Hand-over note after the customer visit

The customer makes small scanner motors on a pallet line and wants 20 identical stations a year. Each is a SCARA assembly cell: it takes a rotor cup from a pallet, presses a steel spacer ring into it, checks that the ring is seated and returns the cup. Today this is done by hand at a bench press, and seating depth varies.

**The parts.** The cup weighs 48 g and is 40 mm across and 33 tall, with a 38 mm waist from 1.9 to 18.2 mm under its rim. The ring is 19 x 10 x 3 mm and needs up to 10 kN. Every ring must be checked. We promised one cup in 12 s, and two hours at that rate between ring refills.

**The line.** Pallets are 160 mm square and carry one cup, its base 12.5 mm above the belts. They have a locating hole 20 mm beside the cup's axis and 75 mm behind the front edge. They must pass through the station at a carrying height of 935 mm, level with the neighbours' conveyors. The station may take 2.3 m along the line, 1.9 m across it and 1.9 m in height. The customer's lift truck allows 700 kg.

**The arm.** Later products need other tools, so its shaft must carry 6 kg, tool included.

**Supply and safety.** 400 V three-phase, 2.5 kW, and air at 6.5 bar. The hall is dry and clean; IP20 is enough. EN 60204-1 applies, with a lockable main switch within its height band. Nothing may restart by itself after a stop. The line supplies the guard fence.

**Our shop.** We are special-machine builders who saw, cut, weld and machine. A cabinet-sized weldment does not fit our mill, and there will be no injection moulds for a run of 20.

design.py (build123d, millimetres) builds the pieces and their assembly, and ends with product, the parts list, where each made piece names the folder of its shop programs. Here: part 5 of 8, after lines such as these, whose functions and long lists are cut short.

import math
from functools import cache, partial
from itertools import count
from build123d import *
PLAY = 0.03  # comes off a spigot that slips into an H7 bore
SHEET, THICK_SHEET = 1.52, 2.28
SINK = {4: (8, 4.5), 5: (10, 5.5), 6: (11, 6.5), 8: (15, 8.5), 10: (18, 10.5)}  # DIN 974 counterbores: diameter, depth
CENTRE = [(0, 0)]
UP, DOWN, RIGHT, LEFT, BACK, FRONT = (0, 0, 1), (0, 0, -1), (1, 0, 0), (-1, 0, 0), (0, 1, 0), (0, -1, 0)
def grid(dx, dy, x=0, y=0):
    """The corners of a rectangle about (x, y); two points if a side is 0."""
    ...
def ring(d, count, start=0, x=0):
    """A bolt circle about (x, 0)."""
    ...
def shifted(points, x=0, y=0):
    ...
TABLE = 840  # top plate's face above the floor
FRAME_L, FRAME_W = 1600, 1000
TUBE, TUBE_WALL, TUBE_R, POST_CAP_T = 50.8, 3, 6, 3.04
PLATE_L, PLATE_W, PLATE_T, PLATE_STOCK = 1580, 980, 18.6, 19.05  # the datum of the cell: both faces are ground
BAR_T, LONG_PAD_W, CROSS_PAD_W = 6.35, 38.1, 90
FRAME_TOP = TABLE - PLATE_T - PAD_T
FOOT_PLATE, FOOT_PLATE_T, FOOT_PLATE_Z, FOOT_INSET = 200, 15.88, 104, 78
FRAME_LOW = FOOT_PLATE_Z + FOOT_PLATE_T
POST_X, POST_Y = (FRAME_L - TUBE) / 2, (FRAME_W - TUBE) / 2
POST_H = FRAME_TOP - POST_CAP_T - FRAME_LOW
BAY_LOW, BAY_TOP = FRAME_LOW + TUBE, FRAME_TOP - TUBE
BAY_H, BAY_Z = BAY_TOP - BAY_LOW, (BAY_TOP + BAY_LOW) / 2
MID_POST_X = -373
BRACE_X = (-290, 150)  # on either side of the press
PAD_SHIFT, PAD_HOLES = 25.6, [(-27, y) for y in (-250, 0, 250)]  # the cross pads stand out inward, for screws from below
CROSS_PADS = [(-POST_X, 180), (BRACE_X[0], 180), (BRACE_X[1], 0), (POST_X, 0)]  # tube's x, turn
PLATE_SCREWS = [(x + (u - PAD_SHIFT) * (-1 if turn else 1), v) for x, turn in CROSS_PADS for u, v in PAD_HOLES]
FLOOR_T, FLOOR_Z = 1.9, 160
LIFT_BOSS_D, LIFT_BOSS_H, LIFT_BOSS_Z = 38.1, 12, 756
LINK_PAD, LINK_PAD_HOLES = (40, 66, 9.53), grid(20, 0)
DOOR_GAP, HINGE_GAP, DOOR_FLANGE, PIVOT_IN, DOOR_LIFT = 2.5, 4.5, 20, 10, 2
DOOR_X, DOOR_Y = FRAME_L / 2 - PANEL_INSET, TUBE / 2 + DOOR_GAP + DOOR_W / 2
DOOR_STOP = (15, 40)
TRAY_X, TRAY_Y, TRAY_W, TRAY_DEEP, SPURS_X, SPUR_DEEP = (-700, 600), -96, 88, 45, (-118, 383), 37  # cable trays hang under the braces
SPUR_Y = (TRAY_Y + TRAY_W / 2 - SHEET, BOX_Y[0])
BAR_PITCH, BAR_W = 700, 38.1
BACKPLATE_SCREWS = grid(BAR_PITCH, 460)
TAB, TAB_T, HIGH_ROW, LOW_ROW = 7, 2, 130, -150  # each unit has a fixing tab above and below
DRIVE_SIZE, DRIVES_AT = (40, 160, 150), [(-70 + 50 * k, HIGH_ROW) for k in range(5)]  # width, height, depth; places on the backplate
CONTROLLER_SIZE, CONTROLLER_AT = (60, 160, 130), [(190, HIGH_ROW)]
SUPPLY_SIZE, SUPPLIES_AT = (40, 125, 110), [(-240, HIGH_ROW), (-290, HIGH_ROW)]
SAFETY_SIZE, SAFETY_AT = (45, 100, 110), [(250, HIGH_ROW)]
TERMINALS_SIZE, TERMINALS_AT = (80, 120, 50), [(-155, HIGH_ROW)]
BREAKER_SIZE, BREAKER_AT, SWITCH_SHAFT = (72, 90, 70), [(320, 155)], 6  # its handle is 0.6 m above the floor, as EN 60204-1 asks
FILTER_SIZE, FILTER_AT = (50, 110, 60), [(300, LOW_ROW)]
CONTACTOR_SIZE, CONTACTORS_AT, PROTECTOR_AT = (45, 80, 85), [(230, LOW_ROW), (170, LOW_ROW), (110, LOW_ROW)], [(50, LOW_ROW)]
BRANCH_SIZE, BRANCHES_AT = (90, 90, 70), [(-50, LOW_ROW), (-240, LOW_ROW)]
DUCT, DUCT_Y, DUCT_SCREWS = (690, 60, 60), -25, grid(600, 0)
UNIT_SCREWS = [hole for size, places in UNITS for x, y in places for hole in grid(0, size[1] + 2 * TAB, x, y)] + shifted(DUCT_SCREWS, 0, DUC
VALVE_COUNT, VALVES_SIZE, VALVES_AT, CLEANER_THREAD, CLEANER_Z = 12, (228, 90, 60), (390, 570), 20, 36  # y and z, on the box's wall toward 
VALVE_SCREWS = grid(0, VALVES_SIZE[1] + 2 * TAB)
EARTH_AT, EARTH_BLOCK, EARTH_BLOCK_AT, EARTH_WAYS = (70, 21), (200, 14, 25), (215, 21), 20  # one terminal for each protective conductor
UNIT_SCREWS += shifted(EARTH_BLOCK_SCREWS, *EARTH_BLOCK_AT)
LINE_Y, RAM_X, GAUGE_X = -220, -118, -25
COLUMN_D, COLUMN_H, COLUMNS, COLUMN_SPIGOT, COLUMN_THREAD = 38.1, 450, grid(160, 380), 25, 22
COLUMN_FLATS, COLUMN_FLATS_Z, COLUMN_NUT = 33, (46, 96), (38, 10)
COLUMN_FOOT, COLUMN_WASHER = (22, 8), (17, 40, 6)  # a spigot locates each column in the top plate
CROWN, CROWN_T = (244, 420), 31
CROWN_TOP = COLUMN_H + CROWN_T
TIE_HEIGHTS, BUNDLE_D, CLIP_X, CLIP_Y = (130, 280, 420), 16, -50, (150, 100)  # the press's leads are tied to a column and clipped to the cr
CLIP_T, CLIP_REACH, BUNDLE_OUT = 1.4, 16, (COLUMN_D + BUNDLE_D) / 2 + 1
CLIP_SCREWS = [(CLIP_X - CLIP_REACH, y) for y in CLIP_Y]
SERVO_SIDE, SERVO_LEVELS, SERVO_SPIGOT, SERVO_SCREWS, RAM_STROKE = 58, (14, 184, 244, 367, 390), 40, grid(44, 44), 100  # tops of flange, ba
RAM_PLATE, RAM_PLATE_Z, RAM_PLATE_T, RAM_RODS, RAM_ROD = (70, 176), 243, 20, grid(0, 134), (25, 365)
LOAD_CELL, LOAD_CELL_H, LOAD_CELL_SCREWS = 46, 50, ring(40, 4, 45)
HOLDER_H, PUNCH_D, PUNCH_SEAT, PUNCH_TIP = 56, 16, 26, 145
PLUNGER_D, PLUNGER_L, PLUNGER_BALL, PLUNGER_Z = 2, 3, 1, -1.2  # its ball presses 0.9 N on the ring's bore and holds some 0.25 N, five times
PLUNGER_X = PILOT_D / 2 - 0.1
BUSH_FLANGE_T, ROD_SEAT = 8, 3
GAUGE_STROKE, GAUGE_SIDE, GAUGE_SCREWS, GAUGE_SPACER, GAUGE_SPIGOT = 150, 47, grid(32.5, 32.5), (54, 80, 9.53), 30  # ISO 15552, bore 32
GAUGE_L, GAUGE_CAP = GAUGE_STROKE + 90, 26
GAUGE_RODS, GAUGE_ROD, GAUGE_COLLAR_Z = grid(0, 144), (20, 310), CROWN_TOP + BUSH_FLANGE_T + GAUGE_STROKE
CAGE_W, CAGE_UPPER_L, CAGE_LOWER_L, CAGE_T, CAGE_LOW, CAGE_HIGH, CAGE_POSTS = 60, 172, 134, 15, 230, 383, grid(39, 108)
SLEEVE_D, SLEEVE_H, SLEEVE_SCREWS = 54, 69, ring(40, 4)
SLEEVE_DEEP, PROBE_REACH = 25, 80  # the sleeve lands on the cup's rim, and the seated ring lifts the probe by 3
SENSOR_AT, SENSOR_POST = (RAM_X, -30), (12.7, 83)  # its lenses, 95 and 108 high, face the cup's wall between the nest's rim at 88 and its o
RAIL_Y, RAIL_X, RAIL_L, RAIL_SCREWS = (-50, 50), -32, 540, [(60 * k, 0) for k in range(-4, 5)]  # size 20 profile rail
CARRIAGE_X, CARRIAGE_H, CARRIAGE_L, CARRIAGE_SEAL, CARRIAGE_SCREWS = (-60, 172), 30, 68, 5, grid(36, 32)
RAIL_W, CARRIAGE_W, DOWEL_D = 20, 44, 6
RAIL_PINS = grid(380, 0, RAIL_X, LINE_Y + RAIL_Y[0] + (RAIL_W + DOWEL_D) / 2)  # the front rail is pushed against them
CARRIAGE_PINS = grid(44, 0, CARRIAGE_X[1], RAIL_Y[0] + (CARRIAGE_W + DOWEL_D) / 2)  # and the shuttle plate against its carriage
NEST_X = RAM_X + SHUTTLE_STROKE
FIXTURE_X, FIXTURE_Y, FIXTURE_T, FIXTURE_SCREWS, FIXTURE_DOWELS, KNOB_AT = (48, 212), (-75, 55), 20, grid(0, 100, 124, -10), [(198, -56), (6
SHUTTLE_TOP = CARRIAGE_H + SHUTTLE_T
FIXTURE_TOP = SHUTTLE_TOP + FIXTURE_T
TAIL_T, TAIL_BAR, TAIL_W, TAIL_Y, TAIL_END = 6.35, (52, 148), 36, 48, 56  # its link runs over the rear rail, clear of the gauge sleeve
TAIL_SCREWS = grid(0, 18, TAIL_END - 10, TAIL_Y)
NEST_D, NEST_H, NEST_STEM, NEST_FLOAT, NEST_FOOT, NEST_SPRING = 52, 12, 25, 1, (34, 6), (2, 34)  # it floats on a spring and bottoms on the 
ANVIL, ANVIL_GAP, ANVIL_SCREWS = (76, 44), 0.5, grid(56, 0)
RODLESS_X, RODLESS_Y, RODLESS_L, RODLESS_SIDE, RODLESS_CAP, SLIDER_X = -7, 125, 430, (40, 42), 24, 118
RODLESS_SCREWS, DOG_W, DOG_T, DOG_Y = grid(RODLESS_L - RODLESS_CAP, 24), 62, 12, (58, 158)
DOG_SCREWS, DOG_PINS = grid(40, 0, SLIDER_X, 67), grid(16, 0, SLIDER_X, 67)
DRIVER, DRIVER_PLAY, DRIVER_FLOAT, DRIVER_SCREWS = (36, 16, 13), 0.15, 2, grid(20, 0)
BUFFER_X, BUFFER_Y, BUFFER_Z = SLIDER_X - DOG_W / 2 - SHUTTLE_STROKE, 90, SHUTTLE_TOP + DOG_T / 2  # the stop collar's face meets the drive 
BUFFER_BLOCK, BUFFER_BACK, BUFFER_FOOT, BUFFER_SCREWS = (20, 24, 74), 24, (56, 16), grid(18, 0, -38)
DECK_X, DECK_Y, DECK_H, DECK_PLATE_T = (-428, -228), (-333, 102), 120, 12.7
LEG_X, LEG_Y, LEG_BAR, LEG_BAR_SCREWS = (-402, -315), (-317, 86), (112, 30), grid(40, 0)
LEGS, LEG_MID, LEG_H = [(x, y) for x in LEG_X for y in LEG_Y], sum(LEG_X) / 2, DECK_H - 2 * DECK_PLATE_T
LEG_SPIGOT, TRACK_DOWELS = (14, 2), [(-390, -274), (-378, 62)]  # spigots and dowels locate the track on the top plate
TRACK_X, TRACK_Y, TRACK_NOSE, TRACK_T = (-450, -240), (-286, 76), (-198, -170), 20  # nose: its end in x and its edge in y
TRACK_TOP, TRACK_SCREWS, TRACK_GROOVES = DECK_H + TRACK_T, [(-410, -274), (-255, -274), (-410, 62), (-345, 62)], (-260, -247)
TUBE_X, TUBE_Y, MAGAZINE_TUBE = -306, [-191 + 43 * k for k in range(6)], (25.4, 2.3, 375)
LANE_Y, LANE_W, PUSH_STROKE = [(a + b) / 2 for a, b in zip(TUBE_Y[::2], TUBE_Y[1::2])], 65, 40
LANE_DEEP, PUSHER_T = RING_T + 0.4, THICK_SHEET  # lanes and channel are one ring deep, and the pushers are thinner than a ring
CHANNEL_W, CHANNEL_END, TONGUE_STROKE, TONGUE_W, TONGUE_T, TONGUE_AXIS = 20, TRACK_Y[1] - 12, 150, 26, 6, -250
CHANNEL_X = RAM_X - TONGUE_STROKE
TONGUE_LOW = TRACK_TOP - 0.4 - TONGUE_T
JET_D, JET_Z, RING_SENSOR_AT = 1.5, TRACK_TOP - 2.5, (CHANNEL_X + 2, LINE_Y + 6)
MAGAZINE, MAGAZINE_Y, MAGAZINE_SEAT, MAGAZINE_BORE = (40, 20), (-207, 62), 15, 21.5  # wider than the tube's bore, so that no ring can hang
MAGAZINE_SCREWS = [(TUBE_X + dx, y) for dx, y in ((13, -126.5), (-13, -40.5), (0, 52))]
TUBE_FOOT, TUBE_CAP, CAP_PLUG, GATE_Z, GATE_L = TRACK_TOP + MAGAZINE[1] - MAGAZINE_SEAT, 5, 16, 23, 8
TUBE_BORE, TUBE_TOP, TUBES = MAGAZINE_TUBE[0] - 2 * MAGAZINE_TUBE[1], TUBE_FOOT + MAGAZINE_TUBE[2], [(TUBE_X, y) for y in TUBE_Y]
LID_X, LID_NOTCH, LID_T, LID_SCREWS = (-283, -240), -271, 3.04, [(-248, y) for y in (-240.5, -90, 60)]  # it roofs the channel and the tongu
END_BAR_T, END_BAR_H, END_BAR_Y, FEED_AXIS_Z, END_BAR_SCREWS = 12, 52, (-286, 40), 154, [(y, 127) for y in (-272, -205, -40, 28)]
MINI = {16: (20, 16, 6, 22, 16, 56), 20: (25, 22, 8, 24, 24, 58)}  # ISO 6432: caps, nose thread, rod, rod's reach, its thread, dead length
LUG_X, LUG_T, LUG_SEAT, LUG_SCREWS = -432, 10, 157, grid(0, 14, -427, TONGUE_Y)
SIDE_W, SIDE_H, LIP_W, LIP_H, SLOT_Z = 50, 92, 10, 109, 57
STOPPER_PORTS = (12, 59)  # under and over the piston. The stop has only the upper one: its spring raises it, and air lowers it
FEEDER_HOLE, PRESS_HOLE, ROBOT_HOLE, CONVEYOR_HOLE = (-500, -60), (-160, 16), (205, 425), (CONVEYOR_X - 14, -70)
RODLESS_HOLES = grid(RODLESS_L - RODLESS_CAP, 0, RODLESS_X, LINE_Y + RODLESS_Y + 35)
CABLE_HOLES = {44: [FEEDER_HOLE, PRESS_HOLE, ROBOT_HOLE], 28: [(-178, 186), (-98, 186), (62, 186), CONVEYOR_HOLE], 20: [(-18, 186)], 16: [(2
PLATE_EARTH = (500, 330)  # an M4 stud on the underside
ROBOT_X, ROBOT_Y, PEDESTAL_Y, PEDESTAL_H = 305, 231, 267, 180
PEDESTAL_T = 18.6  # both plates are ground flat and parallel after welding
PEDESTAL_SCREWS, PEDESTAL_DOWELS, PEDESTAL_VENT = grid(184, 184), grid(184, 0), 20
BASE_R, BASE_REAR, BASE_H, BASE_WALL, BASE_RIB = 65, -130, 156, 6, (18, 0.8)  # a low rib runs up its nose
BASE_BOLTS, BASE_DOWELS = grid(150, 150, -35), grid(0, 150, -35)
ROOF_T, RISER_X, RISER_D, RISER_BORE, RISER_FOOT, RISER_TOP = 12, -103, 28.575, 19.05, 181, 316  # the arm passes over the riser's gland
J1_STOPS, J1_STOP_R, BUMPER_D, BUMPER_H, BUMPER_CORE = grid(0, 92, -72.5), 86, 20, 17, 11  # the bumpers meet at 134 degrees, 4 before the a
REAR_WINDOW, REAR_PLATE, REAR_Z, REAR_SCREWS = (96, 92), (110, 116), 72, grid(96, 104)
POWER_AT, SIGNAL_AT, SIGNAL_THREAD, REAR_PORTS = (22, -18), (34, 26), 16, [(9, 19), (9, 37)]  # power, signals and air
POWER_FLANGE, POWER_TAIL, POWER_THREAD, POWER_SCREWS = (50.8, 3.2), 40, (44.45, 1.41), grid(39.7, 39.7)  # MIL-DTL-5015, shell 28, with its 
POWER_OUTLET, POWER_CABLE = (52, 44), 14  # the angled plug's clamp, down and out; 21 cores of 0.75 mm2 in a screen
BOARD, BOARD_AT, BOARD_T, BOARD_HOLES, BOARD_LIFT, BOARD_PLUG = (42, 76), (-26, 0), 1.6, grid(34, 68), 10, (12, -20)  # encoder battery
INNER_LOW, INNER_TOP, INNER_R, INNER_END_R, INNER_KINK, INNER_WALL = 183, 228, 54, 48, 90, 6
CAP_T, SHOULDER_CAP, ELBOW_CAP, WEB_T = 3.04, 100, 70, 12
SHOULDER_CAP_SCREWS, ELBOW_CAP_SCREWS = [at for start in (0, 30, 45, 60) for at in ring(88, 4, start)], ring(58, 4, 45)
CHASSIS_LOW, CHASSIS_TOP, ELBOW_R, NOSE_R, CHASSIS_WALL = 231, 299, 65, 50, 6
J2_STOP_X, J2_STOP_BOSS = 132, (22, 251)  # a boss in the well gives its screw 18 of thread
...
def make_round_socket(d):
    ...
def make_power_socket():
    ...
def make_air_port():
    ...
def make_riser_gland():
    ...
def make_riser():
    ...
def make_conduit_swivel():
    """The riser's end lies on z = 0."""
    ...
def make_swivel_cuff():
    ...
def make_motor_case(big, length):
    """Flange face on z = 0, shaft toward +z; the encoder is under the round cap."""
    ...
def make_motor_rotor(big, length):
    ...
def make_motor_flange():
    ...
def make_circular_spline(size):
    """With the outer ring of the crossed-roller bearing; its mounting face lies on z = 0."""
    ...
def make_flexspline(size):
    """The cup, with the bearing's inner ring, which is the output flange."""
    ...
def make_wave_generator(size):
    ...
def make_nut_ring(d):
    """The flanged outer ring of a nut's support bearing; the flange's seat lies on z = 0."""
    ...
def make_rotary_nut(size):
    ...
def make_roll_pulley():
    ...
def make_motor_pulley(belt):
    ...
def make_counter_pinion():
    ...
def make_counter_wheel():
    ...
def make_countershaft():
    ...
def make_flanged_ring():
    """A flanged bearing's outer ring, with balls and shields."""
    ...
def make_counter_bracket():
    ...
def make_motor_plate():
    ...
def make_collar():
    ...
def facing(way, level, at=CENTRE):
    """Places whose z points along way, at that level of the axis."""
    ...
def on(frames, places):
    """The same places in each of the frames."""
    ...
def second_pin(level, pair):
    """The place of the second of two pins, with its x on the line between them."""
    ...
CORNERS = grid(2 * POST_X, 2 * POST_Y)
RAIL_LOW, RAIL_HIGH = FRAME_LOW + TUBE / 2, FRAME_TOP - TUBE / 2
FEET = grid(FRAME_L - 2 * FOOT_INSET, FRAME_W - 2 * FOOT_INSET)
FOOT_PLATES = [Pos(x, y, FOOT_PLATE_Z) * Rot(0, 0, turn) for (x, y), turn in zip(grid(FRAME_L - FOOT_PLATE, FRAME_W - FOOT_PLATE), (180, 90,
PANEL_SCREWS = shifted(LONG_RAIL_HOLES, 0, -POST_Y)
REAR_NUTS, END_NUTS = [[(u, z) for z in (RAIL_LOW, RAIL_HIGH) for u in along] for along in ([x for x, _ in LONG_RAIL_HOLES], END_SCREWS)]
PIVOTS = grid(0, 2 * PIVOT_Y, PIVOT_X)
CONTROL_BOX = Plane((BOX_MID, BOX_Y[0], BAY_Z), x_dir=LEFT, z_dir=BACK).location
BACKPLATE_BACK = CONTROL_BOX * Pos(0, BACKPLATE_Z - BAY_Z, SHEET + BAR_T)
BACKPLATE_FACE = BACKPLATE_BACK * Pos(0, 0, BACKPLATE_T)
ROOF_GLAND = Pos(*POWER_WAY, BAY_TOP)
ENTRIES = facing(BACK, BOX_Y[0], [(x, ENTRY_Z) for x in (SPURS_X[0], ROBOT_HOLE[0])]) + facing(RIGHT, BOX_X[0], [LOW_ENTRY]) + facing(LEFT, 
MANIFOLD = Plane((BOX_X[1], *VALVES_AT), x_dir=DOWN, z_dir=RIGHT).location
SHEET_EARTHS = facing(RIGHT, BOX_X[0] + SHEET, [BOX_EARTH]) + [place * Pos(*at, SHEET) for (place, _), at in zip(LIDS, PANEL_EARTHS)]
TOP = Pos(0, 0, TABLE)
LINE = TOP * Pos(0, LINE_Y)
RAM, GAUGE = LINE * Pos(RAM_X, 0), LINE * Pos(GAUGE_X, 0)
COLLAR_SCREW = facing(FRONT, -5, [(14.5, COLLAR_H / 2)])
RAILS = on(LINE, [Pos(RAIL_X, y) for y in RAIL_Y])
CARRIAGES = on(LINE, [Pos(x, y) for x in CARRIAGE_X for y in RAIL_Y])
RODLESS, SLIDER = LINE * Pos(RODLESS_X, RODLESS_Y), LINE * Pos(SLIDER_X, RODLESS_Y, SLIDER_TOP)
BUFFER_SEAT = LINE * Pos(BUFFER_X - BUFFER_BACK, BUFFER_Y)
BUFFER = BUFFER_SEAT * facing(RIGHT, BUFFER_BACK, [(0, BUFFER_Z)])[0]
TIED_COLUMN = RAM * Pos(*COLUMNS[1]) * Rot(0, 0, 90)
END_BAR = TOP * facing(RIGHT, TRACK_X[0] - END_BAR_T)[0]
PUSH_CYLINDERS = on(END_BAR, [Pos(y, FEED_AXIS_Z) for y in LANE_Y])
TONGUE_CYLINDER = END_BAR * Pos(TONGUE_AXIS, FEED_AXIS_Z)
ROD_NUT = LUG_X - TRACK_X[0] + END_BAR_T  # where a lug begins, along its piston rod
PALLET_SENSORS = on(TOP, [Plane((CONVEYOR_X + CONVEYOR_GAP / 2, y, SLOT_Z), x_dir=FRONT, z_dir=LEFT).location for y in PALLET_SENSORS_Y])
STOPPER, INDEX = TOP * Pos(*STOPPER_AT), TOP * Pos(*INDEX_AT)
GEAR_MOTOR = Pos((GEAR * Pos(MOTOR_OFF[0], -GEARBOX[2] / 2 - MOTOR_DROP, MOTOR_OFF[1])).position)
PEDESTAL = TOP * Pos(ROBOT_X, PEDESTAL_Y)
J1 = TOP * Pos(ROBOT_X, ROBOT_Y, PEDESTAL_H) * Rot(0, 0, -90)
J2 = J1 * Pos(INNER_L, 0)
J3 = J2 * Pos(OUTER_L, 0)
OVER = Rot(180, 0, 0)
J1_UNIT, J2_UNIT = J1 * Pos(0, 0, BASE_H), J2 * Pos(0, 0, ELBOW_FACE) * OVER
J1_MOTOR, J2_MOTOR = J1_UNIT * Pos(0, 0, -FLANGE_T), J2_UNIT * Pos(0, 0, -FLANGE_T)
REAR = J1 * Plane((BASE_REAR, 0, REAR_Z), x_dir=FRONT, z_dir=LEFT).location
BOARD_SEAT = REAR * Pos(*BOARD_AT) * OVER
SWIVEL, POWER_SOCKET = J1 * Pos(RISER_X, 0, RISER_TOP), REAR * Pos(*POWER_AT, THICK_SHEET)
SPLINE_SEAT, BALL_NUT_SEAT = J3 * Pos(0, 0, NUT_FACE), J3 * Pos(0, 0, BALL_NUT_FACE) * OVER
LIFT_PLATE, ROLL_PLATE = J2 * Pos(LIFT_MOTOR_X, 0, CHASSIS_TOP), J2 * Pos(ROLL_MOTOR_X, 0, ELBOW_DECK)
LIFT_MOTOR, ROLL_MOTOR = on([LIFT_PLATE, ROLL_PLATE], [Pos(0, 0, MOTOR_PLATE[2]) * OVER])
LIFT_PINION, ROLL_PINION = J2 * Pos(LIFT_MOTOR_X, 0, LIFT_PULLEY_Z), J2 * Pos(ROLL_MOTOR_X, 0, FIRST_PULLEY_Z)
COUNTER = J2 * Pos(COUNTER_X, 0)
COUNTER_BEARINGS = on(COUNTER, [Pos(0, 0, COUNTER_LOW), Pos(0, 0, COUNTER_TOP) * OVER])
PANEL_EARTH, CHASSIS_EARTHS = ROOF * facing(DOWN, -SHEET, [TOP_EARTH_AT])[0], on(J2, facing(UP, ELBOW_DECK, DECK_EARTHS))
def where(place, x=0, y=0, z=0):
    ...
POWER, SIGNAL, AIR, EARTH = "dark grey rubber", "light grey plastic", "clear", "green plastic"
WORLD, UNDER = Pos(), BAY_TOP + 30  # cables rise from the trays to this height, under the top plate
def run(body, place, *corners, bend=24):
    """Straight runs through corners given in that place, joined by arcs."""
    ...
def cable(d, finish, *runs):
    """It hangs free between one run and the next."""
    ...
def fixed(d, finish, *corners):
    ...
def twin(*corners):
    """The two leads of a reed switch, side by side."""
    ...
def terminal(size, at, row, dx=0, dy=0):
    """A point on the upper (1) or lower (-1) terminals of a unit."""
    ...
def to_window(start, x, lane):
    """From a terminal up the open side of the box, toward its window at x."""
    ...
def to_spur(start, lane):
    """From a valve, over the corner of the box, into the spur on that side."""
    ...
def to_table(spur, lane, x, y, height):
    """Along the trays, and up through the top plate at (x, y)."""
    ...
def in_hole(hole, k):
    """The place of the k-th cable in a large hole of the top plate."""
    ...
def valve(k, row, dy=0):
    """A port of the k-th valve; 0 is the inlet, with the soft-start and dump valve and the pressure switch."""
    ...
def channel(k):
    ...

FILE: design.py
def station_cables():
    leads, hoses = count(), count()

    def lead(start, at, height):
        lane = next(leads)
        return [*to_window(start, SPURS_X[0], lane), *to_table(SPURS_X[0], lane, *at, height)]

    def hose(start, at, height):
        lane = next(hoses)
        return [*to_spur(start, lane), *to_table(SPURS_X[1], lane, *at, height)]

    def tied(k, height):
        """The k-th way up the column, through the cable ties."""
        u, v = (ring(10, 6) + CENTRE)[k]
        return [where(TIED_COLUMN, BUNDLE_OUT + v, -u, z) for z in (TIE_HEIGHTS[0] - 30, height + 14)]

    def clipped(k):
        """Up the column, and through both clips on the crown."""
        u, v = (ring(10, 6) + CENTRE)[k]
        return [*tied(k, TIE_HEIGHTS[2]), *[where(RAM, CLIP_X + u, y, CROWN_TOP + CLIP_T + BUNDLE_D / 2 + v) for y in (CROWN[1] / 2 + 36, 40)]]

    cables, gauge, switch = [], GAUGE * Pos(0, 0, CROWN_TOP + GAUGE_SPACER[2]), GAUGE_CAP + 18
    for k, (finish, z) in enumerate(((POWER, 62), (SIGNAL, 12))):  # the ram's motor
        plug, way = where(RAM, -SERVO_SIDE / 2 - 8, 0, CROWN_TOP + SERVO_LEVELS[3] - z), clipped(2 + 2 * k)
        cables.append(fixed(6, finish, *lead(terminal(DRIVE_SIZE, DRIVES_AT[4], -1, 12 * k - 6), in_hole(PRESS_HOLE, 5 + k), 30), *way,
                            (plug[0] - 34, way[-1][1], plug[2] - 60), (plug[0] - 34, LINE_Y, plug[2]), plug))
    for k, z in enumerate((GAUGE_CAP / 2, GAUGE_L - GAUGE_CAP / 2)):
        riser = [where(gauge, -110, 40, GAUGE_CAP / 2 + 6 * k), where(gauge, -42, 40, GAUGE_CAP / 2 + 6 * k), where(gauge, -42, 40, z)][:2 * k + 1]
        cables.append(fixed(4, AIR, *hose(valve(2, 2 * k - 1), in_hole(PRESS_HOLE, 3 + k), 30), *clipped(k), *riser, where(gauge, 0, 40, z), where(gauge, 0, GAUGE_SIDE / 2, z)))
    cables += [
        *twin(*lead(channel(0), in_hole(PRESS_HOLE, 12), 30), *clipped(6), *[where(gauge, x, y, switch) for x, y in ((-110, 40), (-36, 40), (-36, -27), (-5.5, -27))]),
        fixed(3, SIGNAL, *lead(channel(1), in_hole(PRESS_HOLE, 0), SENSOR_POST[1] + 20), where(TOP, *SENSOR_AT, SENSOR_POST[1] + 20), where(TOP, SENSOR_AT[0], SENSOR_AT[1] - 8, SENSOR_POST[1] + 20)),
    ]
    heads = [run("ram", RAM * Pos(0, 0, RAM_PLATE_Z + RAM_PLATE_T + LOAD_CELL_H / 2), (-52, 40, 0), (-52, 0, 0), (-LOAD_CELL / 2 - 10, 0, 0), bend=14),
             run("gauge head", GAUGE * Pos(0, 0, CAGE_LOW + CAGE_T), (-40, 100, 128), (-40, 0, 128), (0, 0, 128), (0, 0, 112), bend=14)]
    for k, head in enumerate(heads):  # load cell and probe: their leads leave the middle tie, about level with the middle of the gauge head's stroke
        turn = [where(TIED_COLUMN, x, -40 - 8 * k, TIE_HEIGHTS[1] + 30) for x in (BUNDLE_OUT, 0)]
        cables.append(cable(4, SIGNAL, run("frame", WORLD, *lead(channel(2 + k), in_hole(PRESS_HOLE, 7 + k), 30), *tied(3 + 2 * k, TIE_HEIGHTS[1] + 16), *turn, bend=16), head))
    for k, (x, y) in enumerate(RODLESS_HOLES):
        cables.append(fixed(4, AIR, *hose(valve(1, 2 * k - 1), (x, y), 8), (x, y - 15, TABLE + 8)))
    x, y = RODLESS_HOLES[0]
    cables.extend(twin(*lead(channel(4), (x + 3.4, y), 20), (x + 40, y, TABLE + 11), (x + 60, y - 16, TABLE + 11)))
    for k, (place, bore, stroke) in enumerate([(TONGUE_CYLINDER, 20, TONGUE_STROKE)] + [(place, 16, PUSH_STROKE) for place in PUSH_CYLINDERS]):
        d, dead = MINI[bore][0], MINI[bore][5]
        for end, z in enumerate((-7, 7 - dead - stroke)):
            low = -28 - 5 * (2 * k + end)
            along = [where(place, 0, low, -40), where(place, 0, low, z)][1 - end:]
            cables.append(fixed(4, AIR, *hose(valve(3 + k, 2 * end - 1), in_hole(FEEDER_HOLE, 2 * k + end), FEED_AXIS_Z + low), *along, where(place, 0, -d / 2, z)))
        cables.extend(twin(*lead(channel(5 + k), in_hole(FEEDER_HOLE, 10 + k), 70 + 4 * k), where(place, 24, 70 + 4 * k - FEED_AXIS_Z, -54),
                            where(place, 24, bore / 2 + 5, -54), where(place, 0, bore / 2 + 5, -54), where(place, 0, bore / 2 + 5, -40)))
    jet, sensor, box = where(TOP, CHANNEL_X, TRACK_Y[1] + 17, JET_Z), where(TOP, *RING_SENSOR_AT, TRACK_TOP + 26), where(GEAR_MOTOR, 0, 71, -74)
    edge, (x, y) = (DECK_X[1] + 8, TRACK_NOSE[1] + 24), CONVEYOR_HOLE
    under, above = STOPPER_PORTS
    for place, start, (u, v), z in ((STOPPER, valve(10, 1), (8, 0), above), (INDEX, valve(11, 1), (4, -6), under), (INDEX, valve(11, -1), (-2, -8), above)):
        beside = [where(place, -30, 40, z)] if place is INDEX else []
        cables.append(fixed(4, AIR, *hose(start, (x + u, y + v), z), *beside, where(place, 0, 40, z), where(place, 0, 18, z)))
    for k, place in enumerate((STOPPER, INDEX)):
        cables.extend(twin(*lead(channel(10 + k), (x + 4 * k - 2, y + 8), 19 + 28 * k), where(place, -36, 0, 19 + 28 * k), where(place, -22, 0, 19 + 28 * k)))
        cables.append(fixed(3, SIGNAL, *lead(channel(12 + k), (x + 2, y + 4 * k - 1), SLOT_Z + 16), where(PALLET_SENSORS[k], 0, 16, 48), where(PALLET_SENSORS[k], 0, 16, 21)))
    return cables + [
        fixed(4, AIR, *hose(valve(7, -1), in_hole(FEEDER_HOLE, 8), 50), (FEEDER_HOLE[0], jet[1] + 24, TABLE + 50), (jet[0], jet[1] + 24, jet[2]), jet),
        fixed(3, SIGNAL, *lead(channel(9), in_hole(FEEDER_HOLE, 9), 100), (*edge, TABLE + 100), (*edge, sensor[2] + 24), (*sensor[:2], sensor[2] + 24), sensor),
        fixed(8, POWER, *lead(terminal(CONTACTOR_SIZE, CONTACTORS_AT[2], -1), (x - 6, y), 30), (x - 9, -660, TABLE + 30), (x - 9, -690, TABLE - 34), (box[0], box[1], TABLE - 34), box),
    ]


if __name__ == "__main__":
    assembly = Compound(children=[
        *[p * make_foot_plate() for p in FOOT_PLATES],  # Foot plate
        *[p * make_corner_post() for p in [Pos(x, y, FRAME_LOW + POST_H / 2) * Rot(0, 0, 180 * (y > 0)) for x, y in CORNERS]],  # Corner post
        *[p * make_long_rail() for p in [Pos(0, y, z) * Rot(turn, 0, 0) for z, front in ((RAIL_LOW, 0), (RAIL_HIGH, 180)) for y, turn in ((-POST_Y, front), (POST_Y, -90))]],  # Long rail
        *[p * make_end_rail() for p in [Pos(-POST_X, 0, z) * Rot(0, -90, 0) for z in (RAIL_LOW, RAIL_HIGH)] + [Pos(x, 0, RAIL_HIGH) * Rot(0, 180, 0) for x in BRACE_X]],  # End rail
        *[p * make_door_rail() for p in [Pos(POST_X, 0, RAIL_LOW), Pos(POST_X, 0, RAIL_HIGH) * Rot(180, 0, 0)]],  # Door rail
        Pos(0, 0, RAIL_LOW) * Rot(180, 0, 0) * make_long_rail(),  # Long rail-5
        *[p * make_mid_post() for p in [Pos(MID_POST_X, -POST_Y, BAY_Z), Pos(MID_POST_X, POST_Y, BAY_Z) * Rot(0, 0, 180), Pos(POST_X, 0, BAY_Z) * Rot(0, 0, 90)]],  # Mid post
        *[p * make_floor_sheet() for p in [Pos(0, y, FLOOR_Z) for _, y in grid(0, POST_Y)]],  # Floor sheet
        CONTROL_BOX * make_control_box(),  # Control box-1
        *[p * make_mounting_bar() for p in on(BACKPLATE_BACK, facing(UP, -BAR_T, grid(BAR_PITCH, 0)))],  # Mounting bar
        Pos(sum(TRAY_X) / 2, TRAY_Y, BAY_TOP - TRAY_DEEP) * Rot(0, 0, -90) * make_cable_tray(),  # Cable tray-1
        *[p * make_tray_spur() for p in facing(UP, BAY_TOP - SPUR_DEEP, [(x, sum(SPUR_Y) / 2) for x in SPURS_X])],  # Tray spur
        *[p * make_post_cap() for p in facing(UP, FRAME_TOP - POST_CAP_T, CORNERS)],  # Post cap
        *[p * make_long_pad() for p in facing(UP, FRAME_TOP, grid(0, 2 * POST_Y))],  # Long pad
        *[p * make_cross_pad() for p in [Pos(x, 0, FRAME_TOP) * Rot(0, 0, turn) * Pos(-PAD_SHIFT, 0) for x, turn in CROSS_PADS]],  # Cross pad
        *[p * make_lifting_boss() for p in facing(FRONT, -FRAME_W / 2, grid(2 * POST_X, 0, 0, LIFT_BOSS_Z)) + facing(BACK, FRAME_W / 2, grid(2 * POST_X, 0, 0, LIFT_BOSS_Z))],  # Lifting boss
        *[p * make_link_pad() for p in facing(FRONT, -FRAME_W / 2, grid(2 * POST_X, 0, 0, FRAME_LOW + LINK_PAD[1] / 2)) + facing(BACK, FRAME_W / 2, grid(2 * POST_X, 0, 0, FRAME_LOW + LINK_PAD[1] / 2))],  # Link pad
        *[p * make_door_stop() for p in facing(LEFT, DOOR_X - DOOR_FLANGE, grid(TUBE + DOOR_STOP[0], 0, 0, BAY_Z))],  # Door stop
        *[p * make_rivet_nut(5) for p in facing(UP, BAY_LOW, PANEL_SCREWS) + facing(DOWN, BAY_TOP, PANEL_SCREWS) + facing(BACK, FRAME_W / 2, REAR_NUTS) + facing(LEFT, -FRAME_L / 2, END_NUTS)],  # Rivet nut
        *[p * make_rivet_nut(6) for p in facing(UP, BAY_LOW, PIVOTS) + facing(DOWN, BAY_TOP, PIVOTS)],  # Pivot nut
        *[p * make_nut(16, 24, 14.8) for p in facing(DOWN, FOOT_PLATE_Z, FEET)],  # Foot nut
        *[p * make_foot() for p in facing(UP, 0, FEET)],  # Foot
        TOP * make_top_plate(),  # Top plate-1
        *[p * make_cap_screw(8, 16) for p in facing(DOWN, FRAME_TOP, PLATE_SCREWS)],  # Top plate screw
        *[p * make_cable_bush(44) for p in on(TOP, facing(UP, 0, CABLE_HOLES[44]))],  # Large bush
        *[p * make_cable_bush(28) for p in on(TOP, facing(UP, 0, [CONVEYOR_HOLE]))],  # Middle bush
        *[p * make_cable_bush(14) for p in on(TOP, facing(UP, 0, RODLESS_HOLES))],  # Small bush
        *[p * make_entry_seal() for p in ENTRIES],  # Entry seal
        ROOF_GLAND * make_gland(25, POWER_CABLE + 0.5),  # Roof gland-1
        ROOF_GLAND * Pos(0, 0, -SHEET) * OVER * make_nut(25, 30, 5),  # Roof gland nut-1
        BACKPLATE_BACK * make_backplate(),  # Backplate-1
        *[p * make_cap_screw(6, 10) for p in on(BACKPLATE_FACE, facing(UP, 0, BACKPLATE_SCREWS))],  # Backplate screw
        *[p * make_control_unit(DRIVE_SIZE) for p in on(BACKPLATE_FACE, facing(UP, 0, DRIVES_AT))],  # Servo drive
        *[p * make_control_unit(CONTROLLER_SIZE) for p in on(BACKPLATE_FACE, facing(UP, 0, CONTROLLER_AT))],  # Motion controller
        *[p * make_control_unit(SUPPLY_SIZE) for p in on(BACKPLATE_FACE, facing(UP, 0, SUPPLIES_AT))],  # Power supply
        *[p * make_control_unit(SAFETY_SIZE) for p in on(BACKPLATE_FACE, facing(UP, 0, SAFETY_AT))],  # Safety controller
        *[p * make_control_unit(TERMINALS_SIZE) for p in on(BACKPLATE_FACE, facing(UP, 0, TERMINALS_AT))],  # Terminal rail
        *[p * make_breaker() for p in on(BACKPLATE_FACE, facing(UP, 0, BREAKER_AT))],  # Breaker
        *[p * make_control_unit(FILTER_SIZE) for p in on(BACKPLATE_FACE, facing(UP, 0, FILTER_AT))],  # Line filter
        *[p * make_control_unit(CONTACTOR_SIZE) for p in on(BACKPLATE_FACE, facing(UP, 0, CONTACTORS_AT))],  # Contactor
        *[p * make_control_unit(CONTACTOR_SIZE) for p in on(BACKPLATE_FACE, facing(UP, 0, PROTECTOR_AT))],  # Motor protector
        BACKPLATE_FACE * Pos(*BRANCHES_AT[0]) * make_control_unit(BRANCH_SIZE, 5),  # Drive breakers-1
        BACKPLATE_FACE * Pos(*BRANCHES_AT[1]) * make_control_unit(BRANCH_SIZE, 5),  # Supply breakers-1
        BACKPLATE_FACE * Pos(0, DUCT_Y) * make_wiring_duct(),  # Wiring duct-1
        BACKPLATE_FACE * Pos(*EARTH_BLOCK_AT) * make_earth_block(),  # Earth block-1
        MANIFOLD * make_valve_manifold(),  # Valve manifold-1
        *[p * make_cap_screw(4, 10) for p in on(MANIFOLD, facing(UP, TAB_T, VALVE_SCREWS))],  # Valve screw
        *[p * make_nut(4, 7, 3.2) for p in on(MANIFOLD, facing(DOWN, -SHEET, VALVE_SCREWS))],  # Valve nut
        MANIFOLD * facing(RIGHT, VALVES_SIZE[0] / 2, [(0, CLEANER_Z)])[0] * make_exhaust_cleaner(),  # Exhaust cleaner-1
        *[p * make_cap_screw(4, 8) for p in on(BACKPLATE_FACE, facing(UP, TAB_T, UNIT_SCREWS))],  # Unit screw
        BACKPLATE_FACE * Pos(*EARTH_AT) * make_sleeve(4.3, 10, 1),  # Earth lug-1
        BACKPLATE_FACE * Pos(*EARTH_AT, 1) * make_sleeve(4.3, 8, 0.5),  # Earth washer-1
        BACKPLATE_FACE * Pos(*EARTH_AT, 1.5) * make_cap_screw(4, 8),  # Earth stud-1
        TOP * facing(DOWN, -PLATE_T, [PLATE_EARTH])[0] * make_sleeve(4.3, 10, 1),  # Earth lug-2
        TOP * facing(DOWN, -PLATE_T - 1, [PLATE_EARTH])[0] * make_sleeve(4.3, 8, 0.5),  # Earth washer-2
        TOP * facing(DOWN, -PLATE_T - 1.5, [PLATE_EARTH])[0] * make_cap_screw(4, 8),  # Earth stud-2
        *[p * make_button_screw(4, 10) for p in on([*SHEET_EARTHS, PANEL_EARTH], facing(DOWN, -SHEET))],  # Earth screw
        *[p * make_sleeve(4.3, 8, 0.5) for p in [*SHEET_EARTHS, PANEL_EARTH]],  # Earth washer
        *[p * make_sleeve(4.3, 10, 1) for p in on([*SHEET_EARTHS, PANEL_EARTH], facing(UP, 0.5))],  # Earth lug
        *[p * make_nut(4, 7, 3.2) for p in on([*SHEET_EARTHS, PANEL_EARTH], facing(UP, 1.5))],  # Earth nut
        *[p * make_sleeve(4.3, 10, 1) for p in CHASSIS_EARTHS],  # Earth lug
        *[p * make_sleeve(4.3, 8, 0.5) for p in on(CHASSIS_EARTHS, facing(UP, 1))],  # Earth washer
        *[p * make_cap_screw(4, 8) for p in on(CHASSIS_EARTHS, facing(UP, 1.5))],  # Earth stud
        *[p * make_pin(DOWEL_D, 16) for p in on(TOP, facing(UP, -12, RAIL_PINS))],  # Rail pin
        *[p * make_rail() for p in RAILS],  # Rail
        *[p * make_cap_screw(5, 25) for p in on(RAILS, facing(UP, 9, RAIL_SCREWS))],  # Rail screw
        RAM * make_anvil(),  # Anvil-1
        *[p * make_cap_screw(6, 35) for p in on(RAM, facing(UP, CARRIAGE_H - ANVIL_GAP - SINK[6][1], ANVIL_SCREWS))],  # Anvil screw
        *[p * make_carriage() for p in CARRIAGES],  # Carriage
        *[p * make_carriage_seal() for p in on(CARRIAGES, [Rot(0, 0, turn) * Pos((CARRIAGE_L + CARRIAGE_SEAL) / 2, 0) for turn in (180, 0)])],  # Carriage seal
        RODLESS * make_rodless_body(),  # Rodless cylinder-1
        LINE * Pos(SLIDER_X, RODLESS_Y) * make_rodless_slider(),  # Rodless slider-1
        *[p * make_cap_screw(5, 45) for p in on(RODLESS, facing(UP, RODLESS_SIDE[1] - SINK[5][1], RODLESS_SCREWS))],  # Rodless screw
        LINE * Pos(0, 0, CARRIAGE_H) * make_shuttle_tail(),  # Shuttle tail-1
        *[p * make_cap_screw(5, 12) for p in on(LINE, facing(UP, CARRIAGE_H + TAIL_T, carriage_holes(CARRIAGE_X[0])))],  # Tail screw
        LINE * Pos(0, 0, CARRIAGE_H) * make_shuttle_plate(),  # Shuttle plate-1
        LINE * Pos(*FIXTURE_DOWELS[0], SHUTTLE_TOP - 14) * make_pin(DOWEL_D, 24),  # Fixture dowel-1
        LINE * second_pin(SHUTTLE_TOP, FIXTURE_DOWELS) * make_diamond_pin(DOWEL_D),  # Diamond pin-1
        *[p * make_pin(DOWEL_D, 16) for p in on(LINE, facing(UP, CARRIAGE_H - 5, CARRIAGE_PINS))],  # Carriage pin
        LINE * Pos(NEST_X, 0, SHUTTLE_TOP) * make_nest_spring(),  # Nest spring-1
        LINE * Pos(NEST_X, 0, FIXTURE_TOP + NEST_FLOAT) * make_nest(),  # Nest-1
        LINE * Pos(NEST_X, 0, CARRIAGE_H) * make_nest_foot(),  # Nest foot-1
        LINE * Pos(NEST_X, 0, CARRIAGE_H + 0.3) * Rot(180, 0, 0) * make_countersunk_screw(6, 16),  # Nest screw-1
        *[p * make_cap_screw(5, 25) for p in on(LINE, facing(UP, SHUTTLE_TOP - SINK[5][1], carriage_holes(CARRIAGE_X[1])))],  # Shuttle screw
        *[p * make_cap_screw(5, 25) for p in on(LINE, facing(UP, SHUTTLE_TOP - SINK[5][1], TAIL_SCREWS))],  # Link screw
        LINE * Pos(0, 0, SHUTTLE_TOP) * make_fixture_plate(),  # Fixture plate-1
        *[p * make_cap_screw(6, 25) for p in on(LINE, facing(UP, FIXTURE_TOP - SINK[6][1], FIXTURE_SCREWS))],  # Fixture screw
        LINE * Pos(*KNOB_AT, FIXTURE_TOP) * make_knob(),  # Clamp knob-1
        LINE * Pos(0, 0, SHUTTLE_TOP) * make_drive_dog(),  # Drive dog-1
        LINE * Pos(*DOG_PINS[0], SHUTTLE_TOP - 10) * make_pin(DOWEL_D, 20),  # Dog pin-1
        LINE * second_pin(SHUTTLE_TOP, DOG_PINS) * make_diamond_pin(DOWEL_D),  # Diamond pin-2
        *[p * make_cap_screw(5, 16) for p in on(LINE, facing(UP, SHUTTLE_TOP + DOG_T - SINK[5][1], DOG_SCREWS))],  # Dog screw
        SLIDER * make_driver(),  # Driver-1
        *[p * make_cap_screw(5, 16) for p in on(SLIDER, facing(UP, DRIVER[2] - SINK[5][1], DRIVER_SCREWS))],  # Dog screw
        BUFFER_SEAT * make_buffer_block(),  # Buffer block-1
        *[p * make_cap_screw(6, 20) for p in on(BUFFER_SEAT, facing(UP, BUFFER_FOOT[1] - SINK[6][1], BUFFER_SCREWS))],  # Buffer screw
        BUFFER * make_buffer(),  # Buffer-1
        BUFFER * make_buffer_plunger(),  # Buffer plunger-1
        BUFFER * make_stop_collar(),  # Stop collar-1
        BUFFER_SEAT * facing(LEFT, -BUFFER_BLOCK[0], [(0, BUFFER_Z)])[0] * make_nut(12, 18, 6),  # Buffer nut-1
        TOP * Pos(0, 0, DECK_H) * make_feeder_deck(),  # Feeder deck-1
        *[p * make_feeder_leg() for p in on(TOP, facing(UP, DECK_PLATE_T, LEGS))],  # Feeder leg
        *[p * make_cap_screw(6, 20) for p in on(TOP, facing(UP, DECK_H - SINK[6][1], LEGS))],  # Leg screw
        *[p * make_leg_bar() for p in on(TOP, [Pos(LEG_MID, y) for y in LEG_Y])],  # Leg bar
        *[p * make_cap_screw(6, 20) for p in on(TOP, facing(DOWN, SINK[6][1], LEGS))],  # Leg screw
        *[p * make_cap_screw(6, 20) for p in on(TOP, facing(UP, DECK_PLATE_T - SINK[6][1], [hole for y in LEG_Y for hole in shifted(LEG_BAR_SCREWS, LEG_MID, y)]))],  # Leg screw
        *[p * make_pin(DOWEL_D, 20) for p in on(TOP, facing(UP, -10, [(LEG_MID, y) for y in LEG_Y]) + facing(UP, DECK_H - 10, TRACK_DOWELS[:1]))],  # Feeder dowel
        TOP * second_pin(DECK_H, TRACK_DOWELS) * make_diamond_pin(DOWEL_D),  # Diamond pin-3
        TOP * Pos(0, 0, TRACK_TOP) * make_track(),  # Track-1
        *[p * make_cap_screw(6, 25) for p in on(TOP, facing(UP, TRACK_TOP - SINK[6][1], TRACK_SCREWS))],  # Track screw
        END_BAR * make_end_bar(),  # End bar-1
        *[p * make_cap_screw(5, 25) for p in on(END_BAR, facing(DOWN, 0, END_BAR_SCREWS))],  # End bar screw
        *[p * make_mini_cylinder(16, PUSH_STROKE) for p in PUSH_CYLINDERS],  # Pusher cylinder
        *[p * make_mini_piston(16, PUSH_STROKE) for p in PUSH_CYLINDERS],  # Pusher piston
        TONGUE_CYLINDER * make_mini_cylinder(20, TONGUE_STROKE),  # Tongue cylinder-1
        TONGUE_CYLINDER * make_mini_piston(20, TONGUE_STROKE),  # Tongue piston-1
        *[p * make_nut(6, 10, 3.2) for p in on(PUSH_CYLINDERS, [Pos(0, 0, ROD_NUT - 3.2)])],  # Pusher nut
        *[p * make_pusher() for p in on(TOP, [Pos(LUG_X, y, TRACK_TOP - LANE_DEEP) for y in LANE_Y])],  # Pusher
        *[p * make_nut(6, 10, 3.2) for p in on(PUSH_CYLINDERS, [Pos(0, 0, ROD_NUT + PUSHER_T)])],  # Pusher nut
        TONGUE_CYLINDER * Pos(0, 0, ROD_NUT - 4) * make_nut(8, 13, 4),  # Tongue nut-1
        LINE * Pos(0, 0, TONGUE_LOW) * make_tongue(),  # Tongue-1
        TOP * facing(RIGHT, LUG_X)[0] * make_tongue_lug(),  # Tongue lug-1
        *[p * make_cap_screw(4, 22) for p in on(TOP, facing(UP, LUG_SEAT, LUG_SCREWS))],  # Lug screw
        TONGUE_CYLINDER * Pos(0, 0, ROD_NUT + LUG_T) * make_nut(8, 13, 4),  # Tongue nut-2
        TOP * Pos(0, 0, TRACK_TOP) * make_channel_lid(),  # Channel lid-1
        *[p * make_cap_screw(4, 10) for p in on(TOP, facing(UP, TRACK_TOP + LID_T, LID_SCREWS))],  # Lid screw
        TOP * Pos(*RING_SENSOR_AT, TRACK_TOP) * make_ring_sensor(),  # Ring sensor-1
        TOP * Pos(*RING_SENSOR_AT, TRACK_TOP + LID_T) * make_nut(5, 8, 2.5),  # Sensor nut-1
        TOP * Pos(TUBE_X, 0, TRACK_TOP) * make_magazine(),  # Magazine-1
        *[p * make_cap_screw(5, 25) for p in on(TOP, facing(UP, TRACK_TOP + MAGAZINE[1] - SINK[5][1], MAGAZINE_SCREWS))],  # Magazine screw

        *[p * make_magazine_tube() for p in on(TOP, facing(UP, TUBE_FOOT, TUBES))],  # Magazine tube
        *[p * make_tube_cap() for p in on(TOP, facing(UP, TUBE_TOP, TUBES))],  # Tube cap
        *[p * make_ring_rod() for p in on(TOP, facing(UP, TUBE_TOP - CAP_PLUG, TUBES))],  # Ring rod
        *[p * make_set_screw(4, GATE_L) for p in on(TOP, facing(LEFT, TUBE_X - TUBE_BORE / 2 - GATE_L, [(y, TUBE_FOOT + GATE_Z) for y in TUBE_Y]))],  # Gate screw
        *[p * make_set_screw(4, 6) for p in on(TOP, facing(LEFT, TUBE_X - MAGAZINE_TUBE[0] / 2 - 6, [(y, TRACK_TOP + MAGAZINE[1] - 7) for y in TUBE_Y]))],  # Tube screw
        TOP * facing(BACK, TRACK_Y[1], [(CHANNEL_X, JET_Z)])[0] * make_push_in_fitting(3, 4),  # Air jet-1
        TOP * Pos(*SENSOR_AT) * make_sensor_post(),  # Sensor post-1
        TOP * Pos(*SENSOR_AT, SENSOR_POST[1]) * make_sensor(),  # Cup sensor-1
        TOP * Pos(*SENSOR_AT, SENSOR_POST[1] + 3) * make_cap_screw(4, 10),  # Sensor screw-1
        *[p * make_column() for p in on(RAM, [Pos(x, y) * Rot(0, 0, 43) for x, y in COLUMNS])],  # Column
        *[p * make_sleeve(*COLUMN_WASHER) for p in on(RAM, facing(DOWN, -PLATE_T, COLUMNS))],  # Column washer
        *[p * make_cap_screw(16, 55) for p in on(RAM, facing(DOWN, -PLATE_T - COLUMN_WASHER[2], COLUMNS))],  # Column screw
        *[p * make_cable_tie() for p in on(TIED_COLUMN, [Pos(0, 0, z) for z in TIE_HEIGHTS])],  # Cable tie
        RAM * Pos(0, 0, COLUMN_H) * make_crown(),  # Crown-1
        *[p * make_cable_clip() for p in on(RAM, facing(UP, CROWN_TOP, CLIP_SCREWS))],  # Cable clip
        *[p * make_cap_screw(5, 12) for p in on(RAM, facing(UP, CROWN_TOP + 2 * CLIP_T, CLIP_SCREWS))],  # Clip screw
        *[p * make_ball_bush(25) for p in on(RAM, facing(UP, CROWN_TOP, RAM_RODS))],  # Ram bush
        *[p * make_cap_screw(5, 12) for p in on(on(RAM, facing(UP, CROWN_TOP, RAM_RODS)), facing(UP, 3, bush_screws(25)))],  # Bush screw
        *[p * make_ball_bush(20) for p in on(GAUGE, facing(UP, CROWN_TOP, GAUGE_RODS))],  # Gauge bush
        *[p * make_cap_screw(5, 12) for p in on(on(GAUGE, facing(UP, CROWN_TOP, GAUGE_RODS)), facing(UP, 3, bush_screws(20)))],  # Bush screw
        RAM * Pos(0, 0, CROWN_TOP) * make_servo_cylinder(),  # Servo cylinder-1
        RAM * Pos(0, 0, CROWN_TOP) * make_servo_ram(),  # Servo ram-1
        *[p * make_cap_screw(8, 35) for p in on(RAM, facing(DOWN, COLUMN_H + SINK[8][1], SERVO_SCREWS))],  # Servo screw
        GAUGE * Pos(0, 0, CROWN_TOP) * make_gauge_spacer(),  # Gauge spacer-1
        GAUGE * Pos(0, 0, CROWN_TOP + GAUGE_SPACER[2]) * make_gauge_cylinder(),  # Gauge cylinder-1
        GAUGE * Pos(0, 0, CROWN_TOP + GAUGE_SPACER[2]) * make_gauge_piston(),  # Gauge piston-1
        *[p * make_cap_screw(6, 45) for p in on(GAUGE, facing(DOWN, COLUMN_H + SINK[6][1], GAUGE_SCREWS))],  # Gauge cylinder screw
        RAM * Pos(0, 0, RAM_PLATE_Z + RAM_PLATE_T) * make_load_cell(),  # Load cell-1
        *[p * make_guide_rod(*RAM_ROD) for p in on(RAM, facing(UP, RAM_PLATE_Z + RAM_PLATE_T - ROD_SEAT, RAM_RODS))],  # Ram rod
        RAM * Pos(0, 0, RAM_PLATE_Z) * make_ram_plate(),  # Ram plate-1
        *[p * make_cap_screw(10, 25) for p in on(RAM, facing(DOWN, RAM_PLATE_Z + SINK[10][1], RAM_RODS))],  # Rod screw
        RAM * Pos(0, 0, RAM_PLATE_Z) * make_punch_holder(),  # Punch holder-1
        *[p * make_cap_screw(5, 40) for p in on(RAM, facing(DOWN, RAM_PLATE_Z - 10, LOAD_CELL_SCREWS))],  # Holder screw
        RAM * Pos(0, 0, PUNCH_TIP) * make_punch(),  # Punch-1
        RAM * facing(FRONT, -(PUNCH_D - PLAY) / 2 - 6, [(0, RAM_PLATE_Z - HOLDER_H + 12)])[0] * make_set_screw(6, 6),  # Punch screw-1
        RAM * facing(RIGHT, PLUNGER_X, [(0, PUNCH_TIP + PLUNGER_Z)])[0] * make_ball_plunger(),  # Punch plunger-1
        GAUGE * Pos(0, 0, CAGE_LOW) * make_cage_bottom(),  # Cage bottom-1
        GAUGE * Pos(0, 0, CAGE_LOW) * make_gauge_sleeve(),  # Gauge sleeve-1
        *[p * make_cap_screw(5, 25) for p in on(GAUGE, facing(UP, CAGE_LOW + CAGE_T, SLEEVE_SCREWS))],  # Sleeve screw
        GAUGE * Pos(0, 0, CAGE_LOW + CAGE_T) * make_probe(),  # Probe-1
        GAUGE * Pos(0, 0, CAGE_LOW + CAGE_T - PROBE_REACH) * make_probe_tip(),  # Probe tip-1
        *[p * make_cage_post() for p in on(GAUGE, [Pos(x, y, CAGE_LOW + CAGE_T) * Rot(0, 0, 70) for x, y in CAGE_POSTS])],  # Cage post
        *[p * make_cap_screw(6, 20) for p in on(GAUGE, facing(DOWN, CAGE_LOW + SINK[6][1], CAGE_POSTS))],  # Cage screw
        GAUGE * Pos(0, 0, CAGE_HIGH + CAGE_T) * make_floating_joint(),  # Floating joint-1
        *[p * make_guide_rod(*GAUGE_ROD) for p in on(GAUGE, facing(UP, CAGE_HIGH + CAGE_T - ROD_SEAT, GAUGE_RODS))],  # Gauge rod
        GAUGE * Pos(0, 0, CAGE_HIGH) * make_cage_top(),  # Cage top-1
        *[p * make_cap_screw(10, 25) for p in on(GAUGE, facing(DOWN, CAGE_HIGH, GAUGE_RODS))],  # Rod screw
        *[p * make_cap_screw(6, 20) for p in on(GAUGE, facing(UP, CAGE_HIGH + CAGE_T - SINK[6][1], CAGE_POSTS))],  # Cage screw
        *[p * make_collar() for p in on(GAUGE, facing(UP, GAUGE_COLLAR_Z, GAUGE_RODS))],  # Collar
        *[p * make_cap_screw(4, 16) for p in on(on(GAUGE, facing(UP, GAUGE_COLLAR_Z, GAUGE_RODS)), COLLAR_SCREW)],  # Collar screw
        *[p * make_column_nut() for p in on(RAM, facing(UP, CROWN_TOP, COLUMNS))],  # Column nut
        *[p * make_column_nut() for p in on(RAM, facing(UP, CROWN_TOP + COLUMN_NUT[1], COLUMNS))],  # Column nut
        PEDESTAL * make_pedestal_foot(),  # Pedestal foot-1
        PEDESTAL * make_pedestal_tube(),  # Pedestal tube-1
        PEDESTAL * Pos(0, 0, PEDESTAL_H) * make_pedestal_head(),  # Pedestal head-1
        *[p * make_pin(8, 28) for p in on(PEDESTAL, facing(UP, -14, PEDESTAL_DOWELS))],  # Pedestal dowel
        *[p * make_cap_screw(8, 25) for p in on(PEDESTAL, facing(UP, PEDESTAL_T - SINK[8][1], PEDESTAL_SCREWS))],  # Pedestal screw
        *[p * make_pin(6, 20) for p in on(J1, facing(UP, -12, BASE_DOWELS))],  # Base dowel
        J1 * make_base(),  # Base-1
        J1_UNIT * make_motor_flange(),  # Motor flange-1
        J1_MOTOR * Pos(0, 0, SEAL_GLAND / 2) * make_o_ring(BIG_MOTOR["spigot"], SEAL_CORD),  # Motor seal-1
        J1_MOTOR * Rot(0, 0, 90) * make_motor_case(True, J1_MOTOR_L),  # Shoulder motor-1
        J1_MOTOR * make_motor_rotor(True, J1_MOTOR_L),  # Shoulder rotor-1
        *[p * make_cap_screw(5, 16) for p in on(J1_MOTOR, facing(DOWN, -BIG_MOTOR["flange"], BIG_MOTOR["screws"]))],  # Motor screw
        J1_UNIT * make_wave_generator(25),  # Shoulder wave generator-1
        J1_UNIT * Pos(0, 0, 14) * make_cap_screw(5, 12),  # Generator screw-1
        J1_UNIT * Pos(0, 0, SEAL_GLAND / 2) * make_o_ring(72, SEAL_CORD),  # Shoulder seal-1
        J1_UNIT * make_circular_spline(25),  # Shoulder circular spline-1
        J1_UNIT * make_flexspline(25),  # Shoulder flexspline-1
        *[p * make_cap_screw(5, 45) for p in on(J1_UNIT, facing(UP, REDUCERS[25]["flange"], REDUCERS[25]["bolts"]))],  # Shoulder ring screw
        *[p * make_bumper() for p in on(J1, facing(UP, BASE_H, J1_STOPS))],  # Bumper
        *[p * make_sleeve(8.2, BUMPER_CORE, BUMPER_H) for p in on(J1, facing(UP, BASE_H, J1_STOPS))],  # Bumper sleeve
        *[p * make_cap_screw(8, 30) for p in on(J1, facing(UP, BASE_H + BUMPER_H, J1_STOPS))],  # Stop screw
        J1 * Pos(RISER_X, 0, BASE_H) * make_riser_gland(),  # Riser gland-1
        J1 * Pos(RISER_X, 0, RISER_FOOT) * make_riser(),  # Riser-1
        SWIVEL * make_conduit_swivel(),  # Conduit swivel-1
        SWIVEL * make_swivel_cuff(),  # Swivel cuff-1
        REAR * make_rear_plate(),  # Rear plate-1
        POWER_SOCKET * make_power_socket(),  # Robot socket-1
        *[p * make_cap_screw(3, 6) for p in on(POWER_SOCKET, facing(UP, POWER_FLANGE[1], POWER_SCREWS))],  # Socket screw
        REAR * Pos(*SIGNAL_AT, THICK_SHEET) * make_round_socket(SIGNAL_THREAD),  # Signal socket-1
        REAR * Pos(*SIGNAL_AT) * OVER * make_nut(SIGNAL_THREAD, 19, 4),  # Signal nut-1
        *[p * make_air_port() for p in on(REAR, facing(UP, THICK_SHEET, REAR_PORTS))],  # Air port
        *[p * make_nut(12, 14, 3) for p in on(REAR, facing(DOWN, 0, REAR_PORTS))],  # Panel nut
        *[p * make_standoff() for p in on(BOARD_SEAT, facing(UP, 0, BOARD_HOLES))],  # Standoff
        *[p * make_cap_screw(3, 6) for p in on(BOARD_SEAT, facing(DOWN, -THICK_SHEET, BOARD_HOLES))],  # Board screw
        BOARD_SEAT * Pos(0, 0, BOARD_LIFT) * make_battery_board(),  # Battery board-1
        *[p * make_cap_screw(3, 6) for p in on(BOARD_SEAT, facing(UP, BOARD_LIFT + BOARD_T, BOARD_HOLES))],  # Board screw
        *[p * make_button_screw(4, 8) for p in on(REAR, facing(UP, THICK_SHEET, REAR_SCREWS))],  # Rear plate screw
        J2 * make_chassis(),  # Chassis-1
        J2_MOTOR * Rot(0, 0, 90) * make_motor_case(True, J2_MOTOR_L),  # Elbow motor-1
        J2_MOTOR * make_motor_rotor(True, J2_MOTOR_L),  # Elbow rotor-1
        J2_MOTOR * Pos(0, 0, SEAL_GLAND / 2) * make_o_ring(BIG_MOTOR["spigot"], SEAL_CORD),  # Motor seal-2
        J2_UNIT * make_wave_generator(20),  # Elbow wave generator-1
        J2_UNIT * Pos(0, 0, 14) * make_cap_screw(5, 12),  # Generator screw-2
        *[p * make_cap_screw(5, 16) for p in on(J2_MOTOR, facing(DOWN, -BIG_MOTOR["flange"], BIG_MOTOR["screws"]))],  # Motor screw
        J2_UNIT * Pos(0, 0, SEAL_GLAND / 2) * make_o_ring(60, SEAL_CORD),  # Elbow seal-1
        J2_UNIT * make_circular_spline(20),  # Elbow circular spline-1
        J2_UNIT * make_flexspline(20),  # Elbow flexspline-1
        *[p * make_cap_screw(5, 25) for p in on(J2_UNIT, facing(UP, REDUCERS[20]["flange"], REDUCERS[20]["bolts"]))],  # Elbow ring screw
        J2 * facing(DOWN, CHASSIS_LOW, [(J2_STOP_X, 0)])[0] * make_bumper(),  # Bumper-3
        J2 * facing(DOWN, CHASSIS_LOW, [(J2_STOP_X, 0)])[0] * make_sleeve(8.2, BUMPER_CORE, BUMPER_H),  # Bumper sleeve-3
        J2 * facing(DOWN, CHASSIS_LOW - BUMPER_H, [(J2_STOP_X, 0)])[0] * make_cap_screw(8, 35),  # Elbow stop screw-1
        J1 * make_inner_arm(),  # Inner arm-1
        *[p * make_cap_screw(6, 20) for p in on(J2, facing(DOWN, J2_OUTPUT - WEB_T, REDUCERS[20]["taps"]))],  # Elbow output screw
        J2 * Pos(0, 0, INNER_LOW) * OVER * make_elbow_cap(),  # Elbow cap-1
        *[p * make_countersunk_screw(3, 8) for p in on(J2, facing(DOWN, INNER_LOW, ELBOW_CAP_SCREWS))],  # Cap screw
        J1 * facing(DOWN, INNER_LOW, [(J1_STOP_R, 0)])[0] * make_bumper(),  # Bumper-4
        J1 * facing(DOWN, INNER_LOW, [(J1_STOP_R, 0)])[0] * make_sleeve(8.2, BUMPER_CORE, BUMPER_H),  # Bumper sleeve-4
        J1 * facing(DOWN, INNER_LOW - BUMPER_H, [(J1_STOP_R, 0)])[0] * make_cap_screw(8, 30),  # Stop screw-3
        *[p * make_cap_screw(8, 25) for p in on(J1, facing(UP, J1_OUTPUT + WEB_T, REDUCERS[25]["taps"]))],  # Shoulder output screw
        J1 * Pos(0, 0, INNER_TOP) * make_shoulder_cap(),  # Shoulder cap-1
        *[p * make_countersunk_screw(3, 8) for p in on(J1, facing(UP, INNER_TOP, SHOULDER_CAP_SCREWS))],  # Cap screw
        SPLINE_SEAT * make_nut_ring(SPLINE_NUT[0]),  # Spline nut ring-1
        SPLINE_SEAT * make_rotary_nut(SPLINE_NUT),  # Spline nut-1
        *[p * make_cap_screw(4, 14) for p in on(SPLINE_SEAT, facing(UP, NUT_FLANGE_T, NUT_SCREWS))],  # Nut screw
        J3 * Pos(0, 0, ROLL_PULLEY_Z) * make_roll_pulley(),  # Roll pulley-1
        *[p * make_button_screw(5, 18) for p in on(J3, facing(UP, ROLL_PULLEY_Z + PULLEY_W, ring(*SPLINE_NUT[2:])))],  # Pulley screw
        COUNTER * Pos(0, 0, CHASSIS_TOP) * make_counter_bracket(),  # Counter bracket-1
        *[p * make_flanged_ring() for p in COUNTER_BEARINGS],  # Counter bearing outer
        *[p * make_sleeve(COUNTER_D, 13.8, COUNTER_BEARING[1]) for p in COUNTER_BEARINGS],  # Counter bearing inner
        COUNTER_BEARINGS[0] * Pos(0, 0, COUNTER_BEARING[1]) * make_sleeve(COUNTER_D + 0.1, 13, COUNTER_TOP - COUNTER_LOW - 2 * COUNTER_BEARING[1]),  # Bearing spacer-1
        COUNTER * Pos(0, 0, COUNTER_TOP) * make_countershaft(),  # Countershaft-1
        COUNTER * Pos(0, 0, ROLL_PULLEY_Z) * make_counter_pinion(),  # Counter pinion-1
        COUNTER * Pos(0, 0, FIRST_PULLEY_Z) * make_counter_wheel(),  # Counter wheel-1
        COUNTER * Pos(0, 0, FIRST_PULLEY_Z) * make_nut(8, 13, 4),  # Counter nut-1
        *[p * make_cap_screw(4, 16) for p in on(COUNTER, facing(UP, COUNTER_TOP - COUNTER_RIM, COUNTER_SLOTS))],  # Plate screw
        ROLL_PLATE * make_motor_plate(),  # Motor plate-1
        ROLL_MOTOR * make_motor_case(False, WRIST_MOTOR_L),  # Wrist motor-1
        ROLL_MOTOR * make_motor_rotor(False, WRIST_MOTOR_L),  # Wrist rotor-1
        *[p * make_cap_screw(4, 10) for p in on(ROLL_MOTOR, facing(DOWN, -SMALL_MOTOR["flange"], SMALL_MOTOR["screws"]))],  # Wrist motor screw
        ROLL_PINION * make_motor_pulley(FIRST_BELT),  # Roll pinion-1
